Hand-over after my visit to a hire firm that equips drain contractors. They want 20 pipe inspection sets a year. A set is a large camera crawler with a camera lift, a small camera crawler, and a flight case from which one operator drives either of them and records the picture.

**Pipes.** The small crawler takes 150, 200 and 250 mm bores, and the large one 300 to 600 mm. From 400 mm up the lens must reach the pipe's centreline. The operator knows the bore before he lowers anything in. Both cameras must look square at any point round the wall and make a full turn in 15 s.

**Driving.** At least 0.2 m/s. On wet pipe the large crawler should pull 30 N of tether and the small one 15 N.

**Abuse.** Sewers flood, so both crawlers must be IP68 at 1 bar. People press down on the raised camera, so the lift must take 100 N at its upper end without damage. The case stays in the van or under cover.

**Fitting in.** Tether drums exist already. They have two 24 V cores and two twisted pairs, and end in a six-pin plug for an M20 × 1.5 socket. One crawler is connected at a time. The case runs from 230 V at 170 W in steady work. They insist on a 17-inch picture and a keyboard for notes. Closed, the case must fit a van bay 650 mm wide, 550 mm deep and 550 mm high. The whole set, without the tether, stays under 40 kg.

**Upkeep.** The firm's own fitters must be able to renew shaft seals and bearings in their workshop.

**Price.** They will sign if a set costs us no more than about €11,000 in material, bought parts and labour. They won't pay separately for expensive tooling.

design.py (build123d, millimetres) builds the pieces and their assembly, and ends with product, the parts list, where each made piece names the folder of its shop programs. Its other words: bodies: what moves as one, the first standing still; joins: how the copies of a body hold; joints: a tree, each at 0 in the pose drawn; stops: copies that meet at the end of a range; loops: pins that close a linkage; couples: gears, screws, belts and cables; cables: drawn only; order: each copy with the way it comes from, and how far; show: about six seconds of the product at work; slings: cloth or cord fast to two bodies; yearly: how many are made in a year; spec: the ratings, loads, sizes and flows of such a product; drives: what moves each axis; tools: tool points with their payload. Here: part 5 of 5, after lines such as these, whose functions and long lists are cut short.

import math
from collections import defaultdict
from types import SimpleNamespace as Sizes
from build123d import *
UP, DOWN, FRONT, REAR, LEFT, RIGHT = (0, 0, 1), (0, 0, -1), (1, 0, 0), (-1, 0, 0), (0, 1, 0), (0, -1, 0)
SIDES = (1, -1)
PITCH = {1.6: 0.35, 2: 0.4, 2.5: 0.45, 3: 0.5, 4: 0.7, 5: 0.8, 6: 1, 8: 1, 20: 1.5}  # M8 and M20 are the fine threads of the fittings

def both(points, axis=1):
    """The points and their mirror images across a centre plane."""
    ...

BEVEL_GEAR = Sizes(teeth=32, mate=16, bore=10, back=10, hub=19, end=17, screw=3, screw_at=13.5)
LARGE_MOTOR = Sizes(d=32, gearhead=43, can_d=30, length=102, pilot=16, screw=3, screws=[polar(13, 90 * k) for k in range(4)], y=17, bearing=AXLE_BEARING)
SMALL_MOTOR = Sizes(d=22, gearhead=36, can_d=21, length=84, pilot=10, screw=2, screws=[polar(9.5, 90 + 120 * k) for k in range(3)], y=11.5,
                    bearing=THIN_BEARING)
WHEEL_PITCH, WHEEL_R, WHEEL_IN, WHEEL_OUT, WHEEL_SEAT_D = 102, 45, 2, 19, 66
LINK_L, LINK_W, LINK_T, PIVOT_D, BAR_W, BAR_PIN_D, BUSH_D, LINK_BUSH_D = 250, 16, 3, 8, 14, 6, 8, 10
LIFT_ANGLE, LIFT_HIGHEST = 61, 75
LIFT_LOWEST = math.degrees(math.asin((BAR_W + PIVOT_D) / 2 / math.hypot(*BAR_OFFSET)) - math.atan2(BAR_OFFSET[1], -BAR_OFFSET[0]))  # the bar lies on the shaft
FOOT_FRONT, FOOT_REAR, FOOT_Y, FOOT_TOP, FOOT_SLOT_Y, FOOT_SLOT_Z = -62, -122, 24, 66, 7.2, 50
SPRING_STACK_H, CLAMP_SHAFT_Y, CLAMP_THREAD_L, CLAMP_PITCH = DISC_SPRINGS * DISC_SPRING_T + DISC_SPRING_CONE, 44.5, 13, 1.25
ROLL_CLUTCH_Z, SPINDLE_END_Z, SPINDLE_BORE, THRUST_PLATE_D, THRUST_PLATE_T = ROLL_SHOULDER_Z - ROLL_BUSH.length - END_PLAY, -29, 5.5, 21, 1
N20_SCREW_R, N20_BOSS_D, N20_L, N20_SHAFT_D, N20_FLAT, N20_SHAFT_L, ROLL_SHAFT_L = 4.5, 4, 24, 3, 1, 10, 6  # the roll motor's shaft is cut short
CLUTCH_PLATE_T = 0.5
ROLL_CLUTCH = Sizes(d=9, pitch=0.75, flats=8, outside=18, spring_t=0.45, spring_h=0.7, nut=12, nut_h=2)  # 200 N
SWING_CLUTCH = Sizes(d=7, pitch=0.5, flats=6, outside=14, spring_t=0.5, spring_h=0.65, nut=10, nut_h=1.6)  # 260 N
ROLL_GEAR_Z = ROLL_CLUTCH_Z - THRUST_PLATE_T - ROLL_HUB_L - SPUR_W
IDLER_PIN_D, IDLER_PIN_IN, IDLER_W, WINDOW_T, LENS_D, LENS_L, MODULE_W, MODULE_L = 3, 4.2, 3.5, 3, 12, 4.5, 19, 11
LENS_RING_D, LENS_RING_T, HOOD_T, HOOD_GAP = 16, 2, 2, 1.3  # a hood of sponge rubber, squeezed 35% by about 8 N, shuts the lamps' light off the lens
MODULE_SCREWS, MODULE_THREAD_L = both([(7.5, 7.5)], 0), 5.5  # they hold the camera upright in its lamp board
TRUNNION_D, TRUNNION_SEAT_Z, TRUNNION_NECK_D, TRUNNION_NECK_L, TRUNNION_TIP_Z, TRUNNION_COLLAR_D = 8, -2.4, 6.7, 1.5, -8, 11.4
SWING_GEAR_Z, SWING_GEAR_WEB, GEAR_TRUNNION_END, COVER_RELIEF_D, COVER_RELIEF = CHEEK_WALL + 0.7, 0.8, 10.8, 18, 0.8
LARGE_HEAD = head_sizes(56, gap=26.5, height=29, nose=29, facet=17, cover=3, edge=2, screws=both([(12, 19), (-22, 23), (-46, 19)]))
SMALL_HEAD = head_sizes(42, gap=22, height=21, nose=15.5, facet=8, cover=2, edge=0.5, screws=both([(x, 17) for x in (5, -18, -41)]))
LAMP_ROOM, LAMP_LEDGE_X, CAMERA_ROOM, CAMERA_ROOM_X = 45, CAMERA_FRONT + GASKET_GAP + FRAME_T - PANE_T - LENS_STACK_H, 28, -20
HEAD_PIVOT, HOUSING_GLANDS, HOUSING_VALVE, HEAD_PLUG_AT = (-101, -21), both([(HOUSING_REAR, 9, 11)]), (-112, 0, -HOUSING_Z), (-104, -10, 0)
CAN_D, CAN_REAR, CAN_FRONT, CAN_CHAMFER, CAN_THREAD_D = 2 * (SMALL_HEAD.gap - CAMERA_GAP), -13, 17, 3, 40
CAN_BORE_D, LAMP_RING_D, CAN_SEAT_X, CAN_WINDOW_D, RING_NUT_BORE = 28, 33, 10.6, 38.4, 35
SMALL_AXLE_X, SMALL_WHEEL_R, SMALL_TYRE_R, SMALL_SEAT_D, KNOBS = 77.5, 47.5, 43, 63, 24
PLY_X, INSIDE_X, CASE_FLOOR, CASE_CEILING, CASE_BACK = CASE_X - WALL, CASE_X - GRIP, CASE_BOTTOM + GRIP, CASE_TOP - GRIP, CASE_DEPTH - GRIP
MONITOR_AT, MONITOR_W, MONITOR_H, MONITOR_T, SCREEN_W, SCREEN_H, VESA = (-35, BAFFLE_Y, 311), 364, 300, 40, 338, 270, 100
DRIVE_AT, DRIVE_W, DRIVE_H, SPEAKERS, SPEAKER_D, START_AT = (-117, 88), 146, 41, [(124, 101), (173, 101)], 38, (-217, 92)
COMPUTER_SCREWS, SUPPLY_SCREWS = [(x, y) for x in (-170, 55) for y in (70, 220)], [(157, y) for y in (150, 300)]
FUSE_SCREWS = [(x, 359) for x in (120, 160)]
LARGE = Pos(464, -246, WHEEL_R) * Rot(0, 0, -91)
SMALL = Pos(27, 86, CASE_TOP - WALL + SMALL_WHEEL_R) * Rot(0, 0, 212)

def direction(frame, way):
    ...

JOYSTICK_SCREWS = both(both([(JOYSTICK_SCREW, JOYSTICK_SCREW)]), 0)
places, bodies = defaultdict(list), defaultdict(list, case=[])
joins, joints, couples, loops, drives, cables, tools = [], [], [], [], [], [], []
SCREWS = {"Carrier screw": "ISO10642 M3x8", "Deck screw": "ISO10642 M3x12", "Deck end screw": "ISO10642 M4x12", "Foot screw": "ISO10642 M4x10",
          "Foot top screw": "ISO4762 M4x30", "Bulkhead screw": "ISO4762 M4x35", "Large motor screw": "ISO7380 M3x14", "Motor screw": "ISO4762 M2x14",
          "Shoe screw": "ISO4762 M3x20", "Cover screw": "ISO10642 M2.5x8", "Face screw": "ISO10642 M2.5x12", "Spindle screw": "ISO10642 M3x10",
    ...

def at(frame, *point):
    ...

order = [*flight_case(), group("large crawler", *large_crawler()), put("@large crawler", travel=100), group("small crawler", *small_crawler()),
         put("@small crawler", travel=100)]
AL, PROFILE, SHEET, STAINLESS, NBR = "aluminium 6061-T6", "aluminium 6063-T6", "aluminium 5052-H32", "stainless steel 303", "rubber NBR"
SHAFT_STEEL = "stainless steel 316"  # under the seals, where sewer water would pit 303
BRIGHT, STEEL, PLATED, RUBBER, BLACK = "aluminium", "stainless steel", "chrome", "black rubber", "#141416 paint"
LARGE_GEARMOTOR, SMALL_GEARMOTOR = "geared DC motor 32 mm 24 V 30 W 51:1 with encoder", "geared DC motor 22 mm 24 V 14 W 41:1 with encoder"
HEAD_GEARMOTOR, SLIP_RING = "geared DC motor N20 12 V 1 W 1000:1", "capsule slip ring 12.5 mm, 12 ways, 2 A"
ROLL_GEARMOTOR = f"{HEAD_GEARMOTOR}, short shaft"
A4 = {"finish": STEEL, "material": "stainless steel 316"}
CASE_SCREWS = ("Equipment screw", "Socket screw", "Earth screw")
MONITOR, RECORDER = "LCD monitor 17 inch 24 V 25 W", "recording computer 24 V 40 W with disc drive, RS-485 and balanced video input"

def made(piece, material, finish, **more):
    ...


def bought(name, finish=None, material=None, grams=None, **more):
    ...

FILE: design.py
def thread(male, d, pitch, z0, z1, x=0, y=0):
    return {"male": male, "d": d, "pitch": pitch, "from": [x, y, z0], "to": [x, y, z1]}


def tapped(d, points, z0, z1):
    return [thread(False, d, PITCH[d], z0, z1, *p) for p in points]


def hub_thread(gear):
    return [{"male": False, "d": gear.screw, "pitch": PITCH[gear.screw], "from": [gear.hub / 2, 0, gear.screw_at], "to": [gear.bore / 2, 0, gear.screw_at]}]


def trunnion_threads(head, inside):
    return [{"male": False, "d": TRUNNION_D, "pitch": PITCH[TRUNNION_D], "from": [side * (head.gap + TRUNNION_SEAT_Z - TRUNNION_NECK_L), 0, 0],
             "to": [side * inside / 2, 0, 0]} for side in SIDES]


TRUNNION_THREAD = thread(True, TRUNNION_D, PITCH[TRUNNION_D], TRUNNION_SEAT_Z - TRUNNION_NECK_L, TRUNNION_TIP_Z)


def travel(name, body, frame, radius, span):
    return {"name": name, "type": "slide", "on": "case", "moves": body, "at": at(frame, 0, 0, -radius), "axis": list(direction(frame, FRONT)), "range": span,
            "lifts_off": True}

def driven(large, small):
    """Both crawlers so far from where they stand, with the wheels turned to match."""
    return {"large travel": large, "small travel": small, **{f"{hand} rear axle": math.degrees(large / WHEEL_R) for hand in ("left", "right")},
            **{f"small {hand} axle": math.degrees(small / SMALL_WHEEL_R) for hand in ("left", "right")}}


product = {
    "name": "Pipe inspection set: two camera crawlers and their case",
    "yearly": 20,
    "pieces": {
        **made("Hull", AL, BRIGHT),
        **made("Deck", AL, BRIGHT),
        **made("Bulkhead", AL, BRIGHT),
        **made("Chain shoe", "acetal (POM)", "white plastic"),
        **made("Cable tray", "PA12", "white plastic"),
        **made("Carrier", AL, BRIGHT),
        **made("Short carrier", AL, BRIGHT),
        **made("Spacer", AL, BRIGHT),
        **made("Short spacer", AL, BRIGHT),
        **made("Axle", SHAFT_STEEL, STEEL),
        **made("Drive axle", SHAFT_STEEL, STEEL),
        **made("Small drive axle", SHAFT_STEEL, STEEL),
        **made("Idler axle", SHAFT_STEEL, STEEL),
        **made("Sprocket", "steel C45", "blackened steel"),
        **made("Hub", AL, BRIGHT),
        **made("Tyre", "rubber NR", RUBBER),
        **made("Lift foot", AL, BRIGHT),
        **made("Side link", "stainless steel 304", STEEL),
        **made("Lift bar", AL, BRIGHT),
        **made("Clamp shaft", STAINLESS, STEEL, threads=[thread(True, PIVOT_D, CLAMP_PITCH, s * CLAMP_SHAFT_Y,
                s * (CLAMP_SHAFT_Y - CLAMP_THREAD_L)) for s in SIDES]),
        **made("Lock plate", "stainless steel 304", STEEL),
        **made("Friction washer", "phenolic laminate", "brown plastic"),
        **made("Link screw", STAINLESS, STEEL, threads=[thread(True, 6, 1, -2, -9)]),
        **made("Roll housing", AL, BRIGHT, threads=[{"male": False, "d": 6, "pitch": 1, "from": [HEAD_PIVOT[0], s * FOOT_Y, HEAD_PIVOT[1]],
                                                     "to": [HEAD_PIVOT[0], s * (FOOT_Y - 10.5), HEAD_PIVOT[1]]} for s in SIDES]),
        **made("Roll carrier", AL, BRIGHT),
        **made("Spindle", SHAFT_STEEL, STEEL, threads=[thread(True, ROLL_CLUTCH.d, ROLL_CLUTCH.pitch, SPINDLE_END_Z, ROLL_GEAR_Z)]),
        **made("Roll bush", "phosphor bronze", "bronze"),
        **made("Thrust plate", "stainless steel 304", STEEL),
        **made("Roll pinion", "brass C360", "brass"),
        **made("Swing pinion", "brass C360", "brass"),
        **made("Roll gear", "brass C360", "brass"),
        **made("Roll clutch plate", "stainless steel 304", STEEL),
        **made("Roll mount", AL, BRIGHT),
        **made("Fork", AL, BRIGHT),
        **made("Cheek cover", AL, BRIGHT),
        **made("Idler", "brass C360", "brass"),
        **made("Gear trunnion", SHAFT_STEEL, STEEL,
               threads=[TRUNNION_THREAD, thread(True, SWING_CLUTCH.d, SWING_CLUTCH.pitch, GEAR_TRUNNION_END, SWING_GEAR_Z + SWING_GEAR_WEB + CLUTCH_PLATE_T)]),
        **made("Swing gear", "brass C360", "brass"),
        **made("Swing clutch plate", "stainless steel 304", STEEL),
        **made("Cable trunnion", SHAFT_STEEL, STEEL, threads=[TRUNNION_THREAD]),
        **made("Head board", "FR4", "green plastic"),
        **made("Camera housing", AL, BRIGHT, threads=trunnion_threads(LARGE_HEAD, CAMERA_ROOM)),
        **made("Window gasket", NBR, RUBBER),
        **made("Window frame", AL, BRIGHT),
        **made("Face plate", AL, BRIGHT),
        **made("Lens hood", "foam", "black foam"),
        **made("Lamp board", "FR4", "black plastic"),
        **made("Control board", "FR4", "green plastic"),
        **made("Small control board", "FR4", "green plastic"),
        **made("Small hull", AL, BRIGHT),
        **made("Small lid", AL, BRIGHT),
        **made("Motor bracket", AL, BRIGHT),
        **made("Gear guard", "PA12", "white plastic"),
        **made("Pulley", AL, BRIGHT),
        **made("Track ring", AL, BRIGHT),
        **made("Wheel disc", AL, BRIGHT),
        **made("Small tyre", "rubber NR", RUBBER),
        **made("Small fork", AL, BRIGHT),
        **made("Small cheek cover", AL, BRIGHT),
        **made("Small idler", "brass C360", "brass"),
        **made("Camera can", AL, BRIGHT, threads=[thread(False, CAN_THREAD_D, 1, CAN_FRONT - WINDOW_T, CAN_FRONT), *trunnion_threads(SMALL_HEAD, CAN_BORE_D)]),
        **made("Ring nut", STAINLESS, STEEL, threads=[thread(True, CAN_THREAD_D, 1, 0, WINDOW_T)]),
        **made("Small window gasket", NBR, RUBBER),
        **made("Lamp ring", "FR4", "white plastic"),
        **made("Case top", "plywood", BLACK),
        **made("Case bottom", "plywood", BLACK),
        **made("Case side", "plywood", BLACK),
        **made("Case back", "plywood", BLACK),
        **made("Hatch", "plywood", BLACK),
        **made("Packer", "plywood", BLACK),
        **made("Shelf", "plywood", BLACK),
        **made("Baffle", "plywood", BLACK),
        **made("Lid floor", "plywood", BLACK),
        **made("Lid front", "plywood", BLACK),
        **made("Lid side", "plywood", BLACK),
        **made("Pad", "plywood", "oak"),
        **made("Foam base", "foam", "#303034 foam"),
        **made("Foam top", "foam", "#303034 foam"),
        **made("Depth angle", PROFILE, BRIGHT),
        **made("Width angle", PROFILE, BRIGHT),
        **made("Height angle", PROFILE, BRIGHT),
        **made("Cleat", PROFILE, BRIGHT),
        **made("Cross rim", PROFILE, BRIGHT),
        **made("Left rim", PROFILE, BRIGHT),
        **made("Right rim", PROFILE, BRIGHT),
        **made("Shelf rim", PROFILE, BRIGHT),
        **made("End trim", PROFILE, BRIGHT),
        **made("Divider", PROFILE, BRIGHT),
        **made("Sill", PROFILE, BRIGHT),
        **made("Front strip", SHEET, "#4a4c52 paint"),
        **made("Desk panel", SHEET, BLACK),
        **made("Socket panel", SHEET, BLACK),
        "Axle bearing outer ring": bought("BEARING 6800"),
        "Axle bearing inner ring": bought("BEARING 6800"),
        "Swing pinion bearing outer ring": bought("ball bearing 686 6x13x5", STEEL, "steel", 1.8),
        "Swing pinion bearing inner ring": bought("ball bearing 686 6x13x5", STEEL, "steel", 0.9),
        "Swing bearing outer ring": bought("ball bearing 6700 10x15x3", STEEL, "steel", 1),
        "Swing bearing inner ring": bought("ball bearing 6700 10x15x3", STEEL, "steel", 0.5),
        "Pinion bearing outer ring": bought("BEARING 6800"),
        "Pinion bearing inner ring": bought("BEARING 6800"),
        "Small pinion bearing outer ring": bought("ball bearing 6700 10x15x3", STEEL, "steel", 1),
        "Small pinion bearing inner ring": bought("ball bearing 6700 10x15x3", STEEL, "steel", 0.5),
        "Axle seal": bought("shaft lip seal 12x19x3 NBR", RUBBER, NBR, 1.2),
        "Roll seal": bought("shaft lip seal 20x26x4 NBR", RUBBER, NBR, 1.5),
        "Circlip": bought("circlip DIN 471 10x1", "blackened steel", "spring steel", 0.4, flexible=True),
        "Key": bought("parallel key DIN 6885 A 3x3x10", STEEL, "steel C45", 0.7),
        "Dowel": bought("ISO2338 4x10"),
        "Shim pack": bought("eight shim rings DIN 988 3x6x1", STEEL, "steel", 1.3),
        "Axle O-ring": bought("ORING 12x1.5"),
        "Roll shaft O-ring": bought("ORING 20x1.5"),
        "Carrier O-ring": bought("ORING 22.5x1.5"),
        "Roll O-ring": bought("ORING 37.5x1.5"),
        "Spindle O-ring": bought("ORING 16x1.5"),
        "Trunnion O-ring": bought("ORING 10x1.5"),
        "Neck O-ring": bought("ORING 6.5x1"),
        "Slip ring pad": bought("ORING 9x1.5"),
        "Deck seal": bought("O-ring 230x2 NBR", RUBBER, NBR, 3),
        "Small lid seal": bought("O-ring 148x2 NBR", RUBBER, NBR, 2),
        "Cheek seal": bought("O-ring 54x1.5 NBR", RUBBER, NBR, 0.4),
        "Small cheek seal": bought("O-ring 45x1.5 NBR", RUBBER, NBR, 0.3),
        "Large motor": bought(LARGE_GEARMOTOR, "blackened steel", "steel", 410, threads=tapped(LARGE_MOTOR.screw, LARGE_MOTOR.screws, 0, -6)),
        "Large motor shaft": bought(LARGE_GEARMOTOR, STEEL, "steel", 6),
        "Small motor": bought(SMALL_GEARMOTOR, "blackened steel", "steel", 160, threads=tapped(SMALL_MOTOR.screw, SMALL_MOTOR.screws, 0, -6)),
        "Small motor shaft": bought(SMALL_GEARMOTOR, STEEL, "steel", 6),
        "Head motor": bought(HEAD_GEARMOTOR, STEEL, "steel", 10, threads=tapped(1.6, both([(0, N20_SCREW_R)]), 0, -3)),
        "Head motor shaft": bought(HEAD_GEARMOTOR, STEEL, "steel", 1),
        "Roll motor": bought(ROLL_GEARMOTOR, STEEL, "steel", 10, threads=tapped(1.6, both([(0, N20_SCREW_R)]), 0, -3)),
        "Roll motor shaft": bought(ROLL_GEARMOTOR, STEEL, "steel", 0.8),
        "Bevel pinion": bought("steel bevel gear module 1, 16 teeth, hardened, hub 10 k5, 6 mm D bore", STEEL, "steel C45", 10),
        "Bevel gear": bought("steel bevel gear module 1, 32 teeth, hardened, bore 10 with keyway", STEEL, "steel C45", 30, threads=hub_thread(BEVEL_GEAR)),
        "Roll clutch spring": bought("disc spring DIN 2093 18x9.2x0.45, free height 1.05", "blackened steel", "spring steel", 0.7),
        "Roll clutch nut": bought("thin nut M9x0.75", STEEL, "steel", 1, threads=[thread(False, ROLL_CLUTCH.d, ROLL_CLUTCH.pitch, 0, ROLL_CLUTCH.nut_h)]),
        "Swing clutch spring": bought("disc spring DIN 2093 14x7.2x0.5, free height 0.9", "blackened steel", "spring steel", 0.4),
        "Swing clutch nut": bought("thin nut M7x0.5", STEEL, "steel", 0.6, threads=[thread(False, SWING_CLUTCH.d, SWING_CLUTCH.pitch, 0, SWING_CLUTCH.nut_h)]),
        "Chain": bought("endless roller chain 04, 6 x 2.8, 50 links", "blackened steel", "steel", 36),
        "Track": bought("toothed belt T10 470 x 12, polyester cord, with bonded tread", RUBBER, "rubber", 65),
        "Slip ring": bought(SLIP_RING, "black plastic", "plastic", 5),
        "Slip ring rotor": bought(SLIP_RING, "black plastic", "plastic", 1),
        "Rotor grommet": bought("grommet for a 6 mm hole, 3.3 mm bore", RUBBER, "rubber", 0.2),
        "Head plug": bought("latching wire-to-wire plug and socket, 12 ways, 1 A", "white plastic", "PA6", 1),
        "Magnet": bought("ring magnet 15x10x1.5, magnetised across", PLATED, "steel", 1.1),
        "Camera module": bought("composite video camera module 19 x 19, 12 V 1 W, with M12 lens", "black plastic", "plastic", 9,
                                threads=[thread(True, LENS_D, 0.5, 0, LENS_L), *tapped(2, MODULE_SCREWS, 0, -MODULE_THREAD_L)]),
        "Lens ring": bought("lens lock ring M12x0.5", "black plastic", "aluminium", 0.5, threads=[thread(False, LENS_D, 0.5, 0, LENS_RING_T)]),
        "Window": bought("toughened glass disc 21 x 2", "clear", "glass", 1.7),
        "Lamp window": bought("toughened glass 46 x 11 x 2", "clear", "glass", 2.5),
        "Small window": bought("toughened glass disc 38.4 x 3", "clear", "glass", 8.7),
        "Tether socket": bought("sealed power inlet socket for the tether, 6 pins, 24 V 8 A, M20x1.5 with O-ring", STEEL, "stainless steel", 110,
                                threads=[thread(True, 20, 1.5, 0, -12)]),
        "Air valve": bought("tyre valve M8x1 with cap and seal", STEEL, "brass", 10, threads=[thread(True, 8, 1, 0, -7)]),
        "Towing eye": bought("eye bolt M6, stainless", STEEL, "stainless steel", 14, threads=[thread(True, 6, 1, 0, -9)]),
        "Gland": bought("cable gland M8x1 IP68, nickel-plated brass", STEEL, "brass", 8, threads=[thread(True, 8, 1, 0, -6)]),
        "Wheel washer": bought("washer ISO 7093 M5, stainless", STEEL, "stainless steel", 1.5),
        "Cable bush": bought("nylon cable bush 4x5x16", "white plastic", "PA6", 0.1),
        "Link bush": bought("polymer plain bush 8x10x3", "#d8d2b0 plastic", "acetal (POM)", 0.1),
        "Bar bush": bought("polymer plain bush 6x8x14", "#d8d2b0 plastic", "acetal (POM)", 0.5),
        "Bar pin": bought("ISO2338 6x40", **A4),
        "Stop pin": bought("ISO2338 6x16", **A4),
        "Idler pin": bought("ISO2338 3x8"),
        "Pinion pin": bought("ISO2338 3x12"),
        "Clock pin": bought("ISO2338 2x6"),
        "Disc spring": bought("three nested disc springs DIN 2093 16x8.2x0.9, free height 3.05, stainless", STEEL, "stainless spring steel 301", 3),
        "Clamp nut": bought("ISO7040 M8", **A4),
        "Rivet": bought("RIVET 4x10.5"),
        "Rim rivet": bought("RIVET 4x12"),
        "Long rivet": bought("RIVET 4x13.5"),
        "Panel screw": bought("TAPPING 2.9x9.5"),
        "Tee nut": bought("pronged tee nut M4 x 7", "zinc steel", "steel", 2, threads=[thread(False, 4, PITCH[4], 1, -7)]),
        "Clinch nut": bought("CLINCH M4"),
        "Corner": bought("flight case corner 26", PLATED, "steel", 22),
        "Lid corner": bought("flight case lid corner 26 x 44", PLATED, "steel", 32),
        "Rim brace": bought("flight case corner brace 31 x 18", PLATED, "steel", 12),
        "Latch": bought("butterfly latch 38", PLATED, "steel", 55),
        "Latch strike": bought("latch strike 38", PLATED, "steel", 12),
        "Handle": bought("sprung drop handle 110", "blackened steel", "steel", 170),
        "Cord cleat": bought("cord cleat 34", PLATED, "steel", 14),
        "Strap": bought("lashing strap 25 x 800 with riveted end plate, buckle and snap hook", "light grey cord", "cord", 100),
        "Foot": bought("rubber case foot 42 x 40 with steel washer", RUBBER, "rubber", 50),
        "Case leaf": bought("piano hinge 64 x 360", PLATED, "steel", 165),
        "Lid leaf": bought("piano hinge 64 x 360", PLATED, "steel", 145),
        "Stay": bought("lid stay cord 1.5 x 290 with eyelets", "light grey cord", "cord", 5),
        "Monitor": bought(MONITOR, "#9a9c9e plastic", "ABS", 2900, threads=tapped(4, both(both([(VESA / 2, VESA / 2)]), 0), 0, 10)),
        "Screen": bought(MONITOR, "#101012 plastic", "glass", 600),
        "Keyboard": bought("compact USB keyboard", "#b4b6b8 plastic", "ABS", 380),
        "Keys": bought("compact USB keyboard", "black plastic", "ABS", 120),
        "Computer": bought(RECORDER, "zinc steel", "steel", 3200, threads=tapped(4, COMPUTER_SCREWS, CASE_FLOOR, CASE_FLOOR + 10)),
        "Disc drive": bought(RECORDER, "#b8b8b0 plastic", "ABS", 100),
        "Supply": bought("fused power supply 230 V to 24 V 320 W with stop relay", BRIGHT, "aluminium", 900,
                         threads=tapped(4, SUPPLY_SCREWS, CASE_FLOOR, CASE_FLOOR + 10)),
        "Tether fuse": bought("electronic fuse 24 V 5 A, current limiting, with reset button", "grey plastic", "plastic", 60,
                              threads=tapped(4, FUSE_SCREWS, CASE_FLOOR, CASE_FLOOR + 10)),
        "Speaker": bought("panel speaker 48, 8 ohm 2 W", "black plastic", "ABS", 35, threads=[thread(True, SPEAKER_D, 1, 0, -12)]),
        "Speaker nut": bought("ring nut M38x1", "black plastic", "ABS", 3, threads=[thread(False, SPEAKER_D, 1, 0, 5)]),
        "Grommet": bought("grommet for a 12 mm hole, 9 mm bore", RUBBER, "rubber", 0.6),
        "Push button": bought("panel push button 7 mm, 24 V 1 A", "black plastic", "plastic", 2, threads=[thread(True, 7, 0.75, 0, 5)]),
        "Button nut": bought("panel nut M7x0.75", PLATED, "brass", 0.8, threads=[thread(False, 7, 0.75, 0, 2)]),
        "Joystick": bought("two-axis joystick 5 V", "black plastic", "plastic", 45, threads=tapped(3, JOYSTICK_SCREWS, 0, -8)),
        "Stop switch": bought("latching stop switch 12 mm, 24 V 2 A", BRIGHT, "aluminium", 12, threads=[thread(True, 12, 0.75, 0, -8)]),
        "Stop nut": bought("panel nut M12x0.75", PLATED, "brass", 2, threads=[thread(False, 12, 0.75, 0, 3)]),
        "Video socket": bought("BNC panel socket 75 ohm", PLATED, "brass", 9, threads=[thread(True, 10, 0.75, 0, -10)]),
        "Dimmer": bought("panel potentiometer 10k with knob", BRIGHT, "aluminium", 12, threads=[thread(True, 10, 0.75, 0, -10)]),
        "Panel nut": bought("panel nut M10x0.75", PLATED, "brass", 2, threads=[thread(False, 10, 0.75, 0, 3)]),
        "Socket nut": bought("ISO4032 M3"),
        "Earth nut": bought("ISO4032 M4"),
        "Earth lug": bought("serrated earth ring terminal M4", PLATED, "brass", 0.5),
        "Case socket": bought("flanged tether socket, 6 pins, 60 V 8 A", "black plastic", "plastic", 25),
        "Mains inlet": bought("locking mains inlet 250 V 16 A", "#24409a plastic", "plastic", 18),
        **{piece: bought(standard, **({} if piece in CASE_SCREWS else A4)) for piece, standard in SCREWS.items()},
    },
    "bodies": dict(bodies),
    "joins": joins,
    "joints": [travel("large travel", "large hull", LARGE, WHEEL_R, [0, 250]), travel("small travel", "small hull", SMALL, SMALL_WHEEL_R, [-120, 0]), *joints],
    "stops": [{"joint": "lift", "at": LIFT_LOWEST - LIFT_ANGLE, "between": ["Lift bar-1", "Clamp shaft-1"]},
              {"joint": "lift", "at": LIFT_HIGHEST - LIFT_ANGLE, "between": ["Side link-1", "Stop pin-1"]}],
    "loops": loops,
    "couples": couples,
    "slings": [[stay, "case", "lid"] for stay in ("Stay-1", "Stay-2")],
    "drives": drives,
    "tools": tools,
    # Mains: 230 V from the inlet by a three-core lead to the fused, earthed supply; the socket panel has its own earth screw.
    # Drive motors with their encoders: bridges U5 and U6, which limit the large ones to 1.8 A and the small ones to 1 A; J2 and J3, a six-core lead each.
    # Roll motor (0.2 A peak): bridge U7, plug J4, head cable. Swing motor (0.2 A peak): bridge U8, J4, head cable, slip ring, head board.
    # Lamps (0.25 A): switch Q1, J4, slip ring, head board, cable trunnion. Camera (0.1 A): 12 V the same way.
    # Video: on two ways of its own to the differential driver U9, and up a balanced pair to the computer; it shares no return with the motors.
    # Both pairs of the tether pass a surge array right behind J1: D3 for the RS-485 transceiver U4, D4 for the video driver.
    # Sensors, on I2C: the head board's Hall sensor reads the swing from the trunnion's magnet, and its accelerometer the roll against gravity, both
    # after the clutches; U10 on the control board watches the hull's air for leaks.
    # Stop switch: a pair in the joystick's cable, looped through the computer's plug to the stop relay, which cuts the tether's 24 V.
    # Joystick, buttons, dimmer and keyboard: the computer. No brakes.
    "cables": cables,
    "order": order,
    "show": [{"move": driven(250, -120), "seconds": 1.8},
             {"move": {"large swing": 70, "small swing": -100}, "seconds": 0.8},
             {"move": {"large roll": 360, "small roll": 360}, "seconds": 1.8},
             {"move": {"large swing": 0, "small swing": 0, "lift": -45}, "seconds": 1},  # the lift is set by hand
             {"move": {**driven(0, 0), "lift": 0}, "seconds": 1.6}],
    # IP 68 (1 bar) holds for the crawlers only; the case is vented, for dry places
    "spec": {"grams": 34000, "volts": 230, "watts": 170, "ip": 68,
             "loads": [{"joint": "lift", "newtons": 100}, {"in": "Hull-1", "bar": 1}, {"in": "Small hull-1", "bar": 1}]},
}
